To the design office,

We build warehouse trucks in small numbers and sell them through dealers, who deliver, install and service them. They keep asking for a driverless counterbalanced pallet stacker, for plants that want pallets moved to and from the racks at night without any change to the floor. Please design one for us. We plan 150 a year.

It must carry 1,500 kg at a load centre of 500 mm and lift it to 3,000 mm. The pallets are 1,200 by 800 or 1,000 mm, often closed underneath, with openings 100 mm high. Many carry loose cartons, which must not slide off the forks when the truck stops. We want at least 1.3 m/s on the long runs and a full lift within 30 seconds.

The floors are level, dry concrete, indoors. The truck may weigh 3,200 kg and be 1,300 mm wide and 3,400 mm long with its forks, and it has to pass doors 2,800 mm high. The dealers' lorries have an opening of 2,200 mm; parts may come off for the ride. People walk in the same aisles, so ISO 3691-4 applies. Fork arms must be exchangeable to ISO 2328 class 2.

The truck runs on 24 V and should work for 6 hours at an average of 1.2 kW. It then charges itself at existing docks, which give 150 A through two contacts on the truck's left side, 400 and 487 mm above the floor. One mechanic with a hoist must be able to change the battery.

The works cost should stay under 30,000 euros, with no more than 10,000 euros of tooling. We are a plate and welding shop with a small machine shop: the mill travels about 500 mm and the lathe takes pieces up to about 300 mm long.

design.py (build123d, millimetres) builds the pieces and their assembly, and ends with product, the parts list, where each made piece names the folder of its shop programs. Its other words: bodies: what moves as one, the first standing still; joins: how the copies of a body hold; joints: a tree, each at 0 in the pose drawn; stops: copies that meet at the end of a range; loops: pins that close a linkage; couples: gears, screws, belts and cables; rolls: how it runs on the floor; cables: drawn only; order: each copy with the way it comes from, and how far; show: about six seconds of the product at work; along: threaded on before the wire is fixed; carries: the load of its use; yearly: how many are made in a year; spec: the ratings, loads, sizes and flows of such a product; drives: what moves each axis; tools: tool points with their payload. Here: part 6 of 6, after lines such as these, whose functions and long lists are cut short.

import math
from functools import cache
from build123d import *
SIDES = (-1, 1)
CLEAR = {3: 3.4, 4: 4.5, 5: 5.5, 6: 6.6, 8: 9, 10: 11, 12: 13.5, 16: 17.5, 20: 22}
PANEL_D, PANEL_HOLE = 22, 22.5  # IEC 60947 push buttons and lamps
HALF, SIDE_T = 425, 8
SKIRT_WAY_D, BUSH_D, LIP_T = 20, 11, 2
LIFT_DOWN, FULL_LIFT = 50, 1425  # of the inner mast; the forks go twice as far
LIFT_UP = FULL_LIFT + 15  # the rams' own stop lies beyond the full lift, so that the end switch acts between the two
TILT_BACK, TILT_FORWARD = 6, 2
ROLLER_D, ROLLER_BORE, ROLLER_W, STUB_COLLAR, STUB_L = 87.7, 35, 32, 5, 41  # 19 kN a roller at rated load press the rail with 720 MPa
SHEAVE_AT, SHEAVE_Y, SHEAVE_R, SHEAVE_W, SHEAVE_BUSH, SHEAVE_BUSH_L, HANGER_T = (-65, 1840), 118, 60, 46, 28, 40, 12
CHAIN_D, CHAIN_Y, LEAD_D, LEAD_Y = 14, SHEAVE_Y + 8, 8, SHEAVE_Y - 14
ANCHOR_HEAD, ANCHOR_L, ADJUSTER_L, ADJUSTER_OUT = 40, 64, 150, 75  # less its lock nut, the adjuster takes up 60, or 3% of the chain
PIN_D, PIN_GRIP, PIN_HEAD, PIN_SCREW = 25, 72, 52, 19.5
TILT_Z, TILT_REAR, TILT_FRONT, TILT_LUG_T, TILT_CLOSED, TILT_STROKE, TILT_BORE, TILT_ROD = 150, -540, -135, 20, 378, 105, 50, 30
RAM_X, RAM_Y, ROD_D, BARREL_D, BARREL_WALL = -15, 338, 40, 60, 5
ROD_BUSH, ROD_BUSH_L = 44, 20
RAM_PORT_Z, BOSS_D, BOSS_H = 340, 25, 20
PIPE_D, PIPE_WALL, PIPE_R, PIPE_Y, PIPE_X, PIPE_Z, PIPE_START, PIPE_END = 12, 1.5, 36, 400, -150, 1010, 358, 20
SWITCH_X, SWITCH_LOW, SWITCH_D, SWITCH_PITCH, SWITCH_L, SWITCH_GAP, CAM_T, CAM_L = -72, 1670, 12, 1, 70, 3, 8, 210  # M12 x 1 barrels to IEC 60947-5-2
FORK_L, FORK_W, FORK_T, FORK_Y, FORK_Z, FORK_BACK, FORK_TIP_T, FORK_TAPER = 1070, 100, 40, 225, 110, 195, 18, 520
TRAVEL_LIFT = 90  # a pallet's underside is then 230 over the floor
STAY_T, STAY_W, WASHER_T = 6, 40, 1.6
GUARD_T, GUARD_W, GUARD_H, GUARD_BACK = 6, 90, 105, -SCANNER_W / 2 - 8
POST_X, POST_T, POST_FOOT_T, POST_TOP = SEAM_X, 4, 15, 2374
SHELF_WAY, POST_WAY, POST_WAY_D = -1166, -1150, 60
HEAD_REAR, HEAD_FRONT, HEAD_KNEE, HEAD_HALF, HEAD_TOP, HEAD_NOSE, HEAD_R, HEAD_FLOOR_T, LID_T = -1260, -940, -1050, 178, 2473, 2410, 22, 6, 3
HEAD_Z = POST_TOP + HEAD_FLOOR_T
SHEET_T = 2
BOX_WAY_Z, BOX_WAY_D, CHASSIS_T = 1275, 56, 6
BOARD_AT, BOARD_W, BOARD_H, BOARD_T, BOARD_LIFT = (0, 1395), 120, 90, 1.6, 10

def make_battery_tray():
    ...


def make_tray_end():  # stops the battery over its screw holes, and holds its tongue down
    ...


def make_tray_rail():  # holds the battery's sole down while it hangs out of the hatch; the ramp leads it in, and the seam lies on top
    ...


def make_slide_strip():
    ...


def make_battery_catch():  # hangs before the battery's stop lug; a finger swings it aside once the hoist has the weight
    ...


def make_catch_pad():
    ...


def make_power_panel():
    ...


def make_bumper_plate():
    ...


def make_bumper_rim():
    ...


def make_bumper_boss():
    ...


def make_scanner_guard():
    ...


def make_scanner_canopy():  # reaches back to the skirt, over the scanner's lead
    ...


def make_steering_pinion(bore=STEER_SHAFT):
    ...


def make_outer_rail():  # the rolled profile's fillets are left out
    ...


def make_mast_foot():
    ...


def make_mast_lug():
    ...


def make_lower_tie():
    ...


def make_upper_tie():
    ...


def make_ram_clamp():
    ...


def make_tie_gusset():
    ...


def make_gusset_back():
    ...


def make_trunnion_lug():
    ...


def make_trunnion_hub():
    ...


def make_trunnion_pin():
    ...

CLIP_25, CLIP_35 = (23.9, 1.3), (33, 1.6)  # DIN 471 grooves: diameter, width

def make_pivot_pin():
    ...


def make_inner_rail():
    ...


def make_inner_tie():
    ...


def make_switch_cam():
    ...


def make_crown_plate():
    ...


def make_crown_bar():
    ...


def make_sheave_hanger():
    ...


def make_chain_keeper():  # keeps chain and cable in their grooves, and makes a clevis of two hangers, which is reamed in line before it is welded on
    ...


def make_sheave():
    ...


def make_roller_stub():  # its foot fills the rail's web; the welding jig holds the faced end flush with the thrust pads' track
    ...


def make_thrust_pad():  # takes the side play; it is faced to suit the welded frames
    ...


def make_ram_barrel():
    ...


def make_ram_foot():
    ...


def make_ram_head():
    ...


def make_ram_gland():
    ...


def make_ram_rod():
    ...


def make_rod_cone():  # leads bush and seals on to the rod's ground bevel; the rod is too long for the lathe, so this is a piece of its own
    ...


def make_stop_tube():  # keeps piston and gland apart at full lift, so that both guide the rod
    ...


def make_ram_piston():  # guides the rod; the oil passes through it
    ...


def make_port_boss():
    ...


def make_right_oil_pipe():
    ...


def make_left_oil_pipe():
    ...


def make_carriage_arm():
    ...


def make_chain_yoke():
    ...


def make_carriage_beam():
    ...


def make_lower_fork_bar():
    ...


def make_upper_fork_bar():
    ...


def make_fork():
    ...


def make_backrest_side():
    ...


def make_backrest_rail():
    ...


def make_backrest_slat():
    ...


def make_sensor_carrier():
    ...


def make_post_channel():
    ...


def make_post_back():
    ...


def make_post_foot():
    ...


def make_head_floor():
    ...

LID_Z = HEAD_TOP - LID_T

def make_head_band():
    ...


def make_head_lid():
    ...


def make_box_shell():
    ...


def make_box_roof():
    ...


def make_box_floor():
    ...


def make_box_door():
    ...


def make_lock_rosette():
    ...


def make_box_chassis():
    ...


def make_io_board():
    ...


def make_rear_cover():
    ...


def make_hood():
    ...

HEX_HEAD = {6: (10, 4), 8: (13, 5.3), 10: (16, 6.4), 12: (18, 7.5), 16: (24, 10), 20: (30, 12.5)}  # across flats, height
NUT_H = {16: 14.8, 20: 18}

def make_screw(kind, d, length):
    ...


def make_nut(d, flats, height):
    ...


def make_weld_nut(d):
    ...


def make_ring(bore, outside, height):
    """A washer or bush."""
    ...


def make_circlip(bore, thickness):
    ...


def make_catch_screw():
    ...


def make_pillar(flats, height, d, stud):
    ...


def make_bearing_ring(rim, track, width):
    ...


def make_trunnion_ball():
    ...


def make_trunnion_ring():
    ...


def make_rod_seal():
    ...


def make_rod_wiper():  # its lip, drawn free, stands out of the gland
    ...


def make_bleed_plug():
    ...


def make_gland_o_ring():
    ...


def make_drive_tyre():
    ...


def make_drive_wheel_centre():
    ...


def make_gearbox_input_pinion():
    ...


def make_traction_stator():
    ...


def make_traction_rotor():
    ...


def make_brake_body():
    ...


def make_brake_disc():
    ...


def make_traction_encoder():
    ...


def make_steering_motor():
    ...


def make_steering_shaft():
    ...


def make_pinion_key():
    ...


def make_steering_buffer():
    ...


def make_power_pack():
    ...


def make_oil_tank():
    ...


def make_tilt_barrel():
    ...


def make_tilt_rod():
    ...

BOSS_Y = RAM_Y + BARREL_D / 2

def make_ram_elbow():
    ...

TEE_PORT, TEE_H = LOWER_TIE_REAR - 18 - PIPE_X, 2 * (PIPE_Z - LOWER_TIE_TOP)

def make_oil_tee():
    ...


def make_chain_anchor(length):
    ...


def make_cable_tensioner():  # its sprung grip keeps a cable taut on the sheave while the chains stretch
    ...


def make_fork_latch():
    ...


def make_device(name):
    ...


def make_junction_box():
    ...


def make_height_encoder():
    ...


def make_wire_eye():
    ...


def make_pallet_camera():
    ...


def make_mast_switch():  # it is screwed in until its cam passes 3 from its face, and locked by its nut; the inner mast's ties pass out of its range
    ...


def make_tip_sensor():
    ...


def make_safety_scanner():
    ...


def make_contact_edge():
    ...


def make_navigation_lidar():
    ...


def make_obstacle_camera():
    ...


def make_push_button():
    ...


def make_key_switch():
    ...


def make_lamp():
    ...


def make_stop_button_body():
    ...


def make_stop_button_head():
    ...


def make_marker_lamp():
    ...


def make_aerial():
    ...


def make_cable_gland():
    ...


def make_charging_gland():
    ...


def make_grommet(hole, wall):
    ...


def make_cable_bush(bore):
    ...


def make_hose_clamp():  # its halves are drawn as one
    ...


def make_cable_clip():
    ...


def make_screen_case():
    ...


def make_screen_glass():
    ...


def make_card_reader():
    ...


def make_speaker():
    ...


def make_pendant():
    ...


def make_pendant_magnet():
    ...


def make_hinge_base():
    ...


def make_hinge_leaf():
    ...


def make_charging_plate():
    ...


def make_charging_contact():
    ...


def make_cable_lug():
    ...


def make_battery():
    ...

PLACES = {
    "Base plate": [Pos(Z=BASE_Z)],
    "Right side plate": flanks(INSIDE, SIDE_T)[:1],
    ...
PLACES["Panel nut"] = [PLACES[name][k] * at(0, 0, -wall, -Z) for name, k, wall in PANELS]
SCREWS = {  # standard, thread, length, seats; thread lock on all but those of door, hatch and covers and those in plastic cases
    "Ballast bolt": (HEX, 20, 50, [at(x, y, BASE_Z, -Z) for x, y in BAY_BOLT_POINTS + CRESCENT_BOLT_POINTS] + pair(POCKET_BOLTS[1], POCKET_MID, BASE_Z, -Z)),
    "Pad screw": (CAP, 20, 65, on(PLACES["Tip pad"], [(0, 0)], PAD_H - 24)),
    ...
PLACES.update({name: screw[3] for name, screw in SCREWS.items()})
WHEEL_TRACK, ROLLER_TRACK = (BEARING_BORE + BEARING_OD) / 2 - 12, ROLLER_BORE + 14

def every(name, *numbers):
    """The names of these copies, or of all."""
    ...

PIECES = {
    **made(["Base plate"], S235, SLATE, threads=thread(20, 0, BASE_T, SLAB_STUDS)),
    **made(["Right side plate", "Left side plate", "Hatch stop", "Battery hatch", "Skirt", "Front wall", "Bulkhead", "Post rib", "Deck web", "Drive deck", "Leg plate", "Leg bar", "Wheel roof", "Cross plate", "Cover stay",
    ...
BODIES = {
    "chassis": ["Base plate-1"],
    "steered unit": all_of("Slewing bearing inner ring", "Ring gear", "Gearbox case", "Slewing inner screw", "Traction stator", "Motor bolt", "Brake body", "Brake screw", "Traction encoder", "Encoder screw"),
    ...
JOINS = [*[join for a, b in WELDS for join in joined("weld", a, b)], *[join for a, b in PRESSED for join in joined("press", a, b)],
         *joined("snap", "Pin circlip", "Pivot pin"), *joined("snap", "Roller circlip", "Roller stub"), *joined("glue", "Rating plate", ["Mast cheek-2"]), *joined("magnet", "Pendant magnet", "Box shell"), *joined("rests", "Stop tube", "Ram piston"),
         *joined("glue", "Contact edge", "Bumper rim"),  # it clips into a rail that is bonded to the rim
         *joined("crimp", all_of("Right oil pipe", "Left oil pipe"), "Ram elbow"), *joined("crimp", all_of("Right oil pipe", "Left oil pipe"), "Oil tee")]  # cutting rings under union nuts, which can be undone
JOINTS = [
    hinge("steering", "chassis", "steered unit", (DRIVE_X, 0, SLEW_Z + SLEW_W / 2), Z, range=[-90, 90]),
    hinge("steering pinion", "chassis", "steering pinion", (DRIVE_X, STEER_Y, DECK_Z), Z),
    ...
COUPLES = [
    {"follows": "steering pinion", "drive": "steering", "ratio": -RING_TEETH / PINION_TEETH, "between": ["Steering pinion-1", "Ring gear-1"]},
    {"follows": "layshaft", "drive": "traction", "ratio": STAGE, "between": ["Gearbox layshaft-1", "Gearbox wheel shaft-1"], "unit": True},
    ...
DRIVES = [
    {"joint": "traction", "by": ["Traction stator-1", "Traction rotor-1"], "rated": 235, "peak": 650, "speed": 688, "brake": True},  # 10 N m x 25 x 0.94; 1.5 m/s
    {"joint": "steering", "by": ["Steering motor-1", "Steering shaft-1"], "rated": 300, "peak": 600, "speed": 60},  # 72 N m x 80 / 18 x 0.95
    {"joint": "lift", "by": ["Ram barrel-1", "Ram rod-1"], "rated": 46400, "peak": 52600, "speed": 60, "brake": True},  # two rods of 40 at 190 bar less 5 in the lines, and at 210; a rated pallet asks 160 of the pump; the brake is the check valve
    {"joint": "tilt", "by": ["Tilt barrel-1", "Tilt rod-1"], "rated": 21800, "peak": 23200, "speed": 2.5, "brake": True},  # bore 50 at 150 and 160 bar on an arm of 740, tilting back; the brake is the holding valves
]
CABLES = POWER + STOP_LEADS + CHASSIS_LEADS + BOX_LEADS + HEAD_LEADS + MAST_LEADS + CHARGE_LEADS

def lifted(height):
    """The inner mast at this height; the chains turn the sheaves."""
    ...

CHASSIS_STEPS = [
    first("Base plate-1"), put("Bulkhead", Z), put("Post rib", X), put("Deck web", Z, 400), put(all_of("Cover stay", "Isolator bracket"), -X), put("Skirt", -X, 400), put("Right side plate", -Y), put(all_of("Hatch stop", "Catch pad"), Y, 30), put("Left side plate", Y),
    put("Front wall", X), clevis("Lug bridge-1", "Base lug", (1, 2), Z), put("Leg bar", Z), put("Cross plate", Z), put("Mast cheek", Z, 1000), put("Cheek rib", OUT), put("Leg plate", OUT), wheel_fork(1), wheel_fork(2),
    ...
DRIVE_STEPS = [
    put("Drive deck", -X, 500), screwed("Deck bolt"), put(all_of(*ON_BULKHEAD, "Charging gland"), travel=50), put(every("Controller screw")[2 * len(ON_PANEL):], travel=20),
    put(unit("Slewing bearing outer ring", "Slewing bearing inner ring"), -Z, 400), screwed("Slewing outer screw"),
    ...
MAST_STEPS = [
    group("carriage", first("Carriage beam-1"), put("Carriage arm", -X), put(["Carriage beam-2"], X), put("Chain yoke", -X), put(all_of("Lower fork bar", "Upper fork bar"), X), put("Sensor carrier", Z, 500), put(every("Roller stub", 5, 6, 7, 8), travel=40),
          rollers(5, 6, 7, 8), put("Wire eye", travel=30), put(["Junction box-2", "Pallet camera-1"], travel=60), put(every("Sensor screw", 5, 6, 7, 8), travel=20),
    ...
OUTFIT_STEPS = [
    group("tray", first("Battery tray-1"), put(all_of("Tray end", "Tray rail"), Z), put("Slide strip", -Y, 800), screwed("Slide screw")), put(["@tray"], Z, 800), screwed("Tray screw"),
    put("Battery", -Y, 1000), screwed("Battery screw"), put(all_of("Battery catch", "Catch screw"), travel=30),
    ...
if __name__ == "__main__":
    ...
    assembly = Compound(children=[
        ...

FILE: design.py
        PLACES["Gearbox input pinion"][0] * make_gearbox_input_pinion(),  # Gearbox input pinion-1
        PLACES["Drive wheel centre"][0] * make_drive_wheel_centre(),  # Drive wheel centre-1
        PLACES["Drive tyre"][0] * make_drive_tyre(),  # Drive tyre-1
        PLACES["Traction stator"][0] * make_traction_stator(),  # Traction stator-1
        PLACES["Traction rotor"][0] * make_traction_rotor(),  # Traction rotor-1
        PLACES["Brake body"][0] * make_brake_body(),  # Brake body-1
        PLACES["Brake disc"][0] * make_brake_disc(),  # Brake disc-1
        PLACES["Traction encoder"][0] * make_traction_encoder(),  # Traction encoder-1
        PLACES["Steering motor"][0] * make_steering_motor(),  # Steering motor-1

        PLACES["Steering shaft"][0] * make_steering_shaft(),  # Steering shaft-1
        PLACES["Pinion key"][0] * make_pinion_key(),  # Pinion key-1
        PLACES["Steering pinion"][0] * make_steering_pinion(),  # Steering pinion-1
        PLACES["Pinion washer"][0] * make_ring(CLEAR[8], 32, 3),  # Pinion washer-1
        *[place * make_steering_buffer() for place in PLACES["Steering buffer"]],  # Steering buffer
        PLACES["Power pack"][0] * make_power_pack(),  # Power pack-1
        PLACES["Oil tank"][0] * make_oil_tank(),  # Oil tank-1
        PLACES["Tilt barrel"][0] * make_tilt_barrel(),  # Tilt barrel-1
        PLACES["Tilt rod"][0] * make_tilt_rod(),  # Tilt rod-1
        *[place * make_pivot_pin() for place in PLACES["Pivot pin"]],  # Pivot pin
        *[place * make_circlip(CLIP_25[0], 1.2) for place in PLACES["Pin circlip"]],  # Pin circlip
        *[place * make_outer_rail() for place in PLACES["Outer rail"]],  # Outer rail
        PLACES["Mast foot"][0] * make_mast_foot(),  # Mast foot-1
        *[place * make_mast_lug() for place in PLACES["Mast lug"]],  # Mast lug
        PLACES["Lower tie"][0] * make_lower_tie(),  # Lower tie-1
        PLACES["Upper tie"][0] * make_upper_tie(),  # Upper tie-1
        *[place * make_tie_gusset() for place in PLACES["Tie gusset"]],  # Tie gusset
        *[place * make_gusset_back() for place in PLACES["Gusset back"]],  # Gusset back
        *[place * make_trunnion_lug() for place in PLACES["Trunnion lug"]],  # Trunnion lug
        *[place * make_trunnion_hub() for place in PLACES["Trunnion hub"]],  # Trunnion hub
        *[place * make_trunnion_ring() for place in PLACES["Trunnion ring"]],  # Trunnion ring
        *[place * make_trunnion_ball() for place in PLACES["Trunnion ball"]],  # Trunnion ball
        *[place * make_trunnion_pin() for place in PLACES["Trunnion pin"]],  # Trunnion pin
        *[place * make_ram_foot() for place in PLACES["Ram foot"]],  # Ram foot
        *[place * make_ram_barrel() for place in PLACES["Ram barrel"]],  # Ram barrel
        *[place * make_ram_head() for place in PLACES["Ram head"]],  # Ram head
        *[place * make_port_boss() for place in PLACES["Port boss"]],  # Port boss
        *[place * make_ram_gland() for place in PLACES["Ram gland"]],  # Ram gland
        *[place * make_bleed_plug() for place in PLACES["Bleed plug"]],  # Bleed plug
        *[place * make_ring(ROD_D + 0.06, ROD_BUSH, ROD_BUSH_L) for place in PLACES["Rod bush"]],  # Rod bush
        *[place * make_rod_seal() for place in PLACES["Rod seal"]],  # Rod seal
        *[place * make_rod_wiper() for place in PLACES["Rod wiper"]],  # Rod wiper
        *[place * make_gland_o_ring() for place in PLACES["Gland O-ring"]],  # Gland O-ring
        *[place * make_ram_rod() for place in PLACES["Ram rod"]],  # Ram rod
        *[place * make_rod_cone() for place in PLACES["Rod cone"]],  # Rod cone
        *[place * make_ram_piston() for place in PLACES["Ram piston"]],  # Ram piston
        *[place * make_stop_tube() for place in PLACES["Stop tube"]],  # Stop tube
        *[place * make_ram_clamp() for place in PLACES["Ram clamp"]],  # Ram clamp
        *[place * make_ram_elbow() for place in PLACES["Ram elbow"]],  # Ram elbow
        PLACES["Right oil pipe"][0] * make_right_oil_pipe(),  # Right oil pipe-1
        PLACES["Left oil pipe"][0] * make_left_oil_pipe(),  # Left oil pipe-1
        PLACES["Oil tee"][0] * make_oil_tee(),  # Oil tee-1
        *[place * make_inner_rail() for place in PLACES["Inner rail"]],  # Inner rail
        *[place * make_inner_tie() for place in PLACES["Inner tie"]],  # Inner tie
        *[place * make_switch_cam() for place in PLACES["Switch cam"]],  # Switch cam
        PLACES["Crown plate"][0] * make_crown_plate(),  # Crown plate-1
        PLACES["Crown bar"][0] * make_crown_bar(),  # Crown bar-1
        *[place * make_sheave_hanger() for place in PLACES["Sheave hanger"]],  # Sheave hanger
        *[place * make_chain_keeper() for place in PLACES["Chain keeper"]],  # Chain keeper
        *[place * make_sheave() for place in PLACES["Sheave"]],  # Sheave
        *[place * make_ring(PIN_D + 0.04, SHEAVE_BUSH, SHEAVE_BUSH_L) for place in PLACES["Sheave bush"]],  # Sheave bush
        *[place * make_roller_stub() for place in PLACES["Roller stub"]],  # Roller stub
        *[place * make_bearing_ring(ROLLER_BORE, ROLLER_TRACK, ROLLER_W) for place in PLACES["Guide roller inner ring"]],  # Guide roller inner ring
        *[place * make_bearing_ring(ROLLER_D, ROLLER_TRACK, ROLLER_W) for place in PLACES["Guide roller outer ring"]],  # Guide roller outer ring
        *[place * make_circlip(CLIP_35[0], 1.5) for place in PLACES["Roller circlip"]],  # Roller circlip
        *[place * make_thrust_pad() for place in PLACES["Thrust pad"]],  # Thrust pad
        *[place * make_chain_anchor(ADJUSTER_L) for place in PLACES["Chain adjuster"]],  # Chain adjuster
        *[place * make_chain_anchor(ANCHOR_L) for place in PLACES["Chain anchor"]],  # Chain anchor
        *[place * make_cable_tensioner() for place in PLACES["Cable tensioner"]],  # Cable tensioner
        *[place * make_nut(16, HEX_HEAD[16][0], NUT_H[16]) for place in PLACES["Anchor nut"]],  # Anchor nut
        *[place * make_carriage_arm() for place in PLACES["Carriage arm"]],  # Carriage arm
        PLACES["Chain yoke"][0] * make_chain_yoke(),  # Chain yoke-1
        *[place * make_carriage_beam() for place in PLACES["Carriage beam"]],  # Carriage beam
        *[place * make_lower_fork_bar() for place in PLACES["Lower fork bar"]],  # Lower fork bar
        *[place * make_upper_fork_bar() for place in PLACES["Upper fork bar"]],  # Upper fork bar
        PLACES["Sensor carrier"][0] * make_sensor_carrier(),  # Sensor carrier-1
        *[place * make_fork() for place in PLACES["Fork"]],  # Fork
        *[place * make_fork_latch() for place in PLACES["Fork latch"]],  # Fork latch
        *[place * make_tip_sensor() for place in PLACES["Fork tip sensor"]],  # Fork tip sensor
        *[place * make_backrest_side() for place in PLACES["Backrest side"]],  # Backrest side
        *[place * make_backrest_rail() for place in PLACES["Backrest rail"]],  # Backrest rail
        *[place * make_backrest_slat() for place in PLACES["Backrest slat"]],  # Backrest slat
        PLACES["Pallet camera"][0] * make_pallet_camera(),  # Pallet camera-1
        *[place * make_junction_box() for place in PLACES["Junction box"]],  # Junction box
        PLACES["Height encoder"][0] * make_height_encoder(),  # Height encoder-1
        *[place * make_mast_switch() for place in PLACES["Mast switch"]],  # Mast switch
        *[place * make_nut(SWITCH_D, HEX_HEAD[SWITCH_D][0], 6) for place in PLACES["Switch nut"]],  # Switch nut
        PLACES["Wire eye"][0] * make_wire_eye(),  # Wire eye-1
        PLACES["Bumper plate"][0] * make_bumper_plate(),  # Bumper plate-1
        PLACES["Bumper rim"][0] * make_bumper_rim(),  # Bumper rim-1
        *[place * make_bumper_boss() for place in PLACES["Bumper boss"]],  # Bumper boss
        PLACES["Contact edge"][0] * make_contact_edge(),  # Contact edge-1
        *[place * make_scanner_guard() for place in PLACES["Scanner guard"]],  # Scanner guard
        *[place * make_scanner_canopy() for place in PLACES["Scanner canopy"]],  # Scanner canopy
        *[place * make_safety_scanner() for place in PLACES["Safety scanner"]],  # Safety scanner
        PLACES["Battery tray"][0] * make_battery_tray(),  # Battery tray-1
        PLACES["Tray end"][0] * make_tray_end(),  # Tray end-1
        *[place * make_tray_rail() for place in PLACES["Tray rail"]],  # Tray rail
        *[place * make_slide_strip() for place in PLACES["Slide strip"]],  # Slide strip
        PLACES["Catch pad"][0] * make_catch_pad(),  # Catch pad-1
        PLACES["Battery catch"][0] * make_battery_catch(),  # Battery catch-1
        PLACES["Catch screw"][0] * make_catch_screw(),  # Catch screw-1
        PLACES["Battery"][0] * make_battery(),  # Battery-1
        PLACES["Charging plate"][0] * make_charging_plate(),  # Charging plate-1
        *[place * make_charging_contact() for place in PLACES["Charging contact"]],  # Charging contact
        *[place * make_cable_lug() for place in PLACES["Cable lug"]],  # Cable lug
        *[place * make_charging_gland() for place in PLACES["Charging gland"]],  # Charging gland
        PLACES["Charging contactor"][0] * make_device("Charging contactor"),  # Charging contactor-1
        PLACES["Charging fuse"][0] * make_device("Charging fuse"),  # Charging fuse-1
        PLACES["Power panel"][0] * make_power_panel(),  # Power panel-1
        PLACES["Traction controller"][0] * make_device("Traction controller"),  # Traction controller-1
        PLACES["Steering controller"][0] * make_device("Steering controller"),  # Steering controller-1
        PLACES["DC converter"][0] * make_device("DC converter"),  # DC converter-1
        PLACES["Main fuse"][0] * make_device("Main fuse"),  # Main fuse-1
        PLACES["Steering fuse"][0] * make_device("Steering fuse"),  # Steering fuse-1
        PLACES["Main contactor"][0] * make_device("Main contactor"),  # Main contactor-1
        PLACES["Second contactor"][0] * make_device("Second contactor"),  # Second contactor-1
        PLACES["Pump controller"][0] * make_device("Pump controller"),  # Pump controller-1
        PLACES["Computer"][0] * make_device("Computer"),  # Computer-1
        PLACES["Safety controller"][0] * make_device("Safety controller"),  # Safety controller-1
        PLACES["Network switch"][0] * make_device("Network switch"),  # Network switch-1
        PLACES["Terminal box"][0] * make_device("Terminal box"),  # Terminal box-1
        PLACES["Safety module"][0] * make_device("Safety module"),  # Safety module-1
        PLACES["Post foot"][0] * make_post_foot(),  # Post foot-1
        PLACES["Post channel"][0] * make_post_channel(),  # Post channel-1
        PLACES["Post back"][0] * make_post_back(),  # Post back-1
        PLACES["Head floor"][0] * make_head_floor(),  # Head floor-1
        PLACES["Head band"][0] * make_head_band(),  # Head band-1
        PLACES["Head lid"][0] * make_head_lid(),  # Head lid-1
        *[place * make_pillar(10, LID_Z - HEAD_Z, 5, HEAD_FLOOR_T) for place in PLACES["Head pillar"]],  # Head pillar
        PLACES["Navigation lidar"][0] * make_navigation_lidar(),  # Navigation lidar-1
        PLACES["Obstacle camera"][0] * make_obstacle_camera(),  # Obstacle camera-1
        *[place * make_lamp() for place in PLACES["Status lamp"]],  # Status lamp
        *[place * make_marker_lamp() for place in PLACES["Marker lamp"]],  # Marker lamp
        PLACES["Box shell"][0] * make_box_shell(),  # Box shell-1
        PLACES["Box roof"][0] * make_box_roof(),  # Box roof-1
        PLACES["Box floor"][0] * make_box_floor(),  # Box floor-1
        PLACES["Box door"][0] * make_box_door(),  # Box door-1
        *[place * make_lock_rosette() for place in PLACES["Lock rosette"]],  # Lock rosette
        PLACES["Box chassis"][0] * make_box_chassis(),  # Box chassis-1
        *[place * make_hinge_base() for place in PLACES["Hinge base"]],  # Hinge base
        *[place * make_hinge_leaf() for place in PLACES["Hinge leaf"]],  # Hinge leaf
        *[place * make_pillar(5.5, BOARD_LIFT, 3, 4) for place in PLACES["Board pillar"]],  # Board pillar
        PLACES["IO board"][0] * make_io_board(),  # IO board-1
        PLACES["Screen case"][0] * make_screen_case(),  # Screen case-1
        PLACES["Screen glass"][0] * make_screen_glass(),  # Screen glass-1
        PLACES["Card reader"][0] * make_card_reader(),  # Card reader-1
        *[place * make_push_button() for place in PLACES["Push button"]],  # Push button
        PLACES["Reset button"][0] * make_push_button(),  # Reset button-1
        PLACES["Key switch"][0] * make_key_switch(),  # Key switch-1
        *[place * make_stop_button_body() for place in PLACES["Stop button body"]],  # Stop button body
        *[place * make_stop_button_head() for place in PLACES["Stop button head"]],  # Stop button head
        PLACES["Speaker"][0] * make_speaker(),  # Speaker-1
        PLACES["Pendant"][0] * make_pendant(),  # Pendant-1
        PLACES["Pendant magnet"][0] * make_pendant_magnet(),  # Pendant magnet-1
        PLACES["Aerial"][0] * make_aerial(),  # Aerial-1
        PLACES["Cable gland"][0] * make_cable_gland(),  # Cable gland-1
        *[place * make_weld_nut(4) for place in PLACES["Hinge nut"]],  # Hinge nut
        *[place * make_weld_nut(4) for place in PLACES["Speaker nut"]],  # Speaker nut
        *[place * make_weld_nut(5) for place in PLACES["Door nut"]],  # Door nut
        *[place * make_hose_clamp() for place in PLACES["Hose clamp"]],  # Hose clamp
        *[place * make_cable_clip() for place in PLACES["Cable clip"]],  # Cable clip
        *[place * make_cable_bush(LEAD_D) for place in PLACES["Cable bush"]],  # Cable bush
        *[place * make_cable_bush(LEAD_D + 1) for place in PLACES["Guide bush"]],  # Guide bush
        *[place * make_grommet(SKIRT_WAY_D, SIDE_T) for place in PLACES["Skirt grommet"]],  # Skirt grommet
        *[place * make_grommet(SKIRT_WAY_D, GUARD_T) for place in PLACES["Guard grommet"]],  # Guard grommet
        PLACES["Box grommet"][0] * make_grommet(BOX_WAY_D, CHASSIS_T + SHEET_T + POST_T),  # Box grommet-1
        PLACES["Head grommet"][0] * make_grommet(POST_WAY_D, HEAD_FLOOR_T),  # Head grommet-1
        *[place * make_weld_nut(8) for place in PLACES["Post nut"]],  # Post nut
        *[place * make_ring(6.4, 18, WASHER_T) for place in PLACES["Cover washer"]],  # Cover washer
        PLACES["Rear cover"][0] * make_rear_cover(),  # Rear cover-1
        PLACES["Hood"][0] * make_hood(),  # Hood-1
        *[place * make_nut(PANEL_D, 27, 5) for place in PLACES["Panel nut"]],  # Panel nut
        *[place * make_screw(*SCREWS["Ballast bolt"][:3]) for place in PLACES["Ballast bolt"]],  # Ballast bolt
        *[place * make_screw(*SCREWS["Pad screw"][:3]) for place in PLACES["Pad screw"]],  # Pad screw
        *[place * make_screw(*SCREWS["Hose clamp bolt"][:3]) for place in PLACES["Hose clamp bolt"]],  # Hose clamp bolt
        *[place * make_screw(*SCREWS["Keel bolt"][:3]) for place in PLACES["Keel bolt"]],  # Keel bolt
        *[place * make_screw(*SCREWS["Clip screw"][:3]) for place in PLACES["Clip screw"]],  # Clip screw
        *[place * make_screw(*SCREWS["Cheek bolt"][:3]) for place in PLACES["Cheek bolt"]],  # Cheek bolt
        *[place * make_screw(*SCREWS["Axle screw"][:3]) for place in PLACES["Axle screw"]],  # Axle screw
        *[place * make_screw(*SCREWS["Canopy screw"][:3]) for place in PLACES["Canopy screw"]],  # Canopy screw
        *[place * make_screw(*SCREWS["Pole bolt"][:3]) for place in PLACES["Pole bolt"]],  # Pole bolt
        *[place * make_screw(*SCREWS["Deck bolt"][:3]) for place in PLACES["Deck bolt"]],  # Deck bolt
        *[place * make_screw(*SCREWS["Tread screw"][:3]) for place in PLACES["Tread screw"]],  # Tread screw
        *[place * make_screw(*SCREWS["Slewing outer screw"][:3]) for place in PLACES["Slewing outer screw"]],  # Slewing outer screw
        *[place * make_screw(*SCREWS["Slewing inner screw"][:3]) for place in PLACES["Slewing inner screw"]],  # Slewing inner screw
        *[place * make_screw(*SCREWS["Wheel bolt"][:3]) for place in PLACES["Wheel bolt"]],  # Wheel bolt
        *[place * make_screw(*SCREWS["Motor bolt"][:3]) for place in PLACES["Motor bolt"]],  # Motor bolt
        *[place * make_screw(*SCREWS["Brake screw"][:3]) for place in PLACES["Brake screw"]],  # Brake screw
        *[place * make_screw(*SCREWS["Encoder screw"][:3]) for place in PLACES["Encoder screw"]],  # Encoder screw
        *[place * make_screw(*SCREWS["Steering motor screw"][:3]) for place in PLACES["Steering motor screw"]],  # Steering motor screw
        PLACES["Pinion screw"][0] * make_screw(*SCREWS["Pinion screw"][:3]),  # Pinion screw-1
        *[place * make_screw(*SCREWS["Tank screw"][:3]) for place in PLACES["Tank screw"]],  # Tank screw
        *[place * make_screw(*SCREWS["Pack bolt"][:3]) for place in PLACES["Pack bolt"]],  # Pack bolt
        *[place * make_screw(*SCREWS["Panel screw"][:3]) for place in PLACES["Panel screw"]],  # Panel screw
        *[place * make_screw(*SCREWS["Controller screw"][:3]) for place in PLACES["Controller screw"]],  # Controller screw
        *[place * make_screw(*SCREWS["Computer screw"][:3]) for place in PLACES["Computer screw"]],  # Computer screw
        *[place * make_screw(*SCREWS["Sensor screw"][:3]) for place in PLACES["Sensor screw"]],  # Sensor screw
        *[place * make_screw(*SCREWS["Scanner screw"][:3]) for place in PLACES["Scanner screw"]],  # Scanner screw
        *[place * make_screw(*SCREWS["Fork scanner screw"][:3]) for place in PLACES["Fork scanner screw"]],  # Fork scanner screw
        *[place * make_screw(*SCREWS["Isolator screw"][:3]) for place in PLACES["Isolator screw"]],  # Isolator screw
        *[place * make_screw(*SCREWS["Bumper bolt"][:3]) for place in PLACES["Bumper bolt"]],  # Bumper bolt
        *[place * make_screw(*SCREWS["Battery screw"][:3]) for place in PLACES["Battery screw"]],  # Battery screw
        *[place * make_screw(*SCREWS["Tray screw"][:3]) for place in PLACES["Tray screw"]],  # Tray screw
        *[place * make_screw(*SCREWS["Slide screw"][:3]) for place in PLACES["Slide screw"]],  # Slide screw
        *[place * make_screw(*SCREWS["Charging plate screw"][:3]) for place in PLACES["Charging plate screw"]],  # Charging plate screw
        *[place * make_screw(*SCREWS["Hatch screw"][:3]) for place in PLACES["Hatch screw"]],  # Hatch screw
        *[place * make_screw(*SCREWS["Pull screw"][:3]) for place in PLACES["Pull screw"]],  # Pull screw
        *[place * make_screw(*SCREWS["Trunnion screw"][:3]) for place in PLACES["Trunnion screw"]],  # Trunnion screw
        *[place * make_screw(*SCREWS["Pin screw"][:3]) for place in PLACES["Pin screw"]],  # Pin screw
        *[place * make_screw(*SCREWS["Clamp screw"][:3]) for place in PLACES["Clamp screw"]],  # Clamp screw
        *[place * make_screw(*SCREWS["Piston screw"][:3]) for place in PLACES["Piston screw"]],  # Piston screw
        *[place * make_screw(*SCREWS["Rod screw"][:3]) for place in PLACES["Rod screw"]],  # Rod screw
        PLACES["Tee screw"][0] * make_screw(*SCREWS["Tee screw"][:3]),  # Tee screw-1
        *[place * make_screw(*SCREWS["Backrest bolt"][:3]) for place in PLACES["Backrest bolt"]],  # Backrest bolt
        *[place * make_screw(*SCREWS["Post screw"][:3]) for place in PLACES["Post screw"]],  # Post screw
        *[place * make_screw(*SCREWS["Lidar screw"][:3]) for place in PLACES["Lidar screw"]],  # Lidar screw
        *[place * make_screw(*SCREWS["Camera screw"][:3]) for place in PLACES["Camera screw"]],  # Camera screw
        *[place * make_screw(*SCREWS["Lid screw"][:3]) for place in PLACES["Lid screw"]],  # Lid screw
        *[place * make_screw(*SCREWS["Box screw"][:3]) for place in PLACES["Box screw"]],  # Box screw
        *[place * make_screw(*SCREWS["Board screw"][:3]) for place in PLACES["Board screw"]],  # Board screw
        *[place * make_screw(*SCREWS["Door device screw"][:3]) for place in PLACES["Door device screw"]],  # Door device screw
        *[place * make_screw(*SCREWS["Speaker screw"][:3]) for place in PLACES["Speaker screw"]],  # Speaker screw
        *[place * make_screw(*SCREWS["Hinge screw"][:3]) for place in PLACES["Hinge screw"]],  # Hinge screw
        *[place * make_screw(*SCREWS["Door screw"][:3]) for place in PLACES["Door screw"]],  # Door screw
        *[place * make_screw(*SCREWS["Cover screw"][:3]) for place in PLACES["Cover screw"]],  # Cover screw
        *[place * make_screw(*SCREWS["Hood screw"][:3]) for place in PLACES["Hood screw"]],  # Hood screw
    ])

product = {
    "name": "Driverless counterbalanced pallet stacker forklift, 1.5 t",
    "yearly": 150,
    "pieces": PIECES,
    "bodies": BODIES,
    "joins": JOINS,
    "joints": JOINTS,
    "stops": [{"joint": "lift", "at": -LIFT_DOWN, "between": ["Ram piston-1", "Ram foot-1"]}, {"joint": "lift", "at": LIFT_UP, "between": ["Stop tube-1", "Ram gland-1"]},
              {"joint": "box door", "at": 180, "between": ["Hinge leaf-1", "Hinge base-1"]}],
    "loops": [{"between": ["tilt rod", "outer mast"], "at": [TILT_FRONT, 0, TILT_Z], "axis": [0, 1, 0]}],
    "couples": COUPLES,
    "drives": DRIVES,
    "tools": [{"on": "Fork-1", "at": [FORK_BACK + FORK_T + 500, 0, FORK_Z + FORK_T], "payload_kg": 1500}],
    "rolls": {"along": [1, 0, 0], "wheels": [["traction", "Drive tyre-1"], ["right load wheel", "Load tyre-1"], ["left load wheel", "Load tyre-2"]], "driven_by": "traction"},
    "carries": [{"on": every("Fork"), "newtons": 14700}],
    "cables": CABLES,
    "order": [step for steps in CHASSIS_STEPS + DRIVE_STEPS + MAST_STEPS + OUTFIT_STEPS for step in steps],
    "show": [{"move": {**lifted(-20), "tilt": 1}, "seconds": 0.5}, {"move": {"traction": 500}, "seconds": 1}, {"move": {**lifted(TRAVEL_LIFT), "tilt": -TILT_BACK}, "seconds": 0.7}, {"move": {"traction": 0}, "seconds": 1},
             {"move": {"steering": 90}, "seconds": 0.5}, {"move": {"steering": 0, "tilt": 0}, "seconds": 0.5}, {"move": lifted(FULL_LIFT), "seconds": 1.6}, {"move": lifted(0), "seconds": 1.2}],
    "spec": {"grams": 2800000, "size": [None, 1144, None], "volts": 24, "watts": 1200, "run_hours": 6,
             "flows": [{"of": "hydraulic oil", "bar": 210, "in": [PIPE_X + TEE_PORT, 0, PIPE_Z - TEE_H / 2 - 20], "out": [RAM_X, s * (BOSS_Y + 1), RAM_PORT_Z], "bore": 8} for s in SIDES]},
}
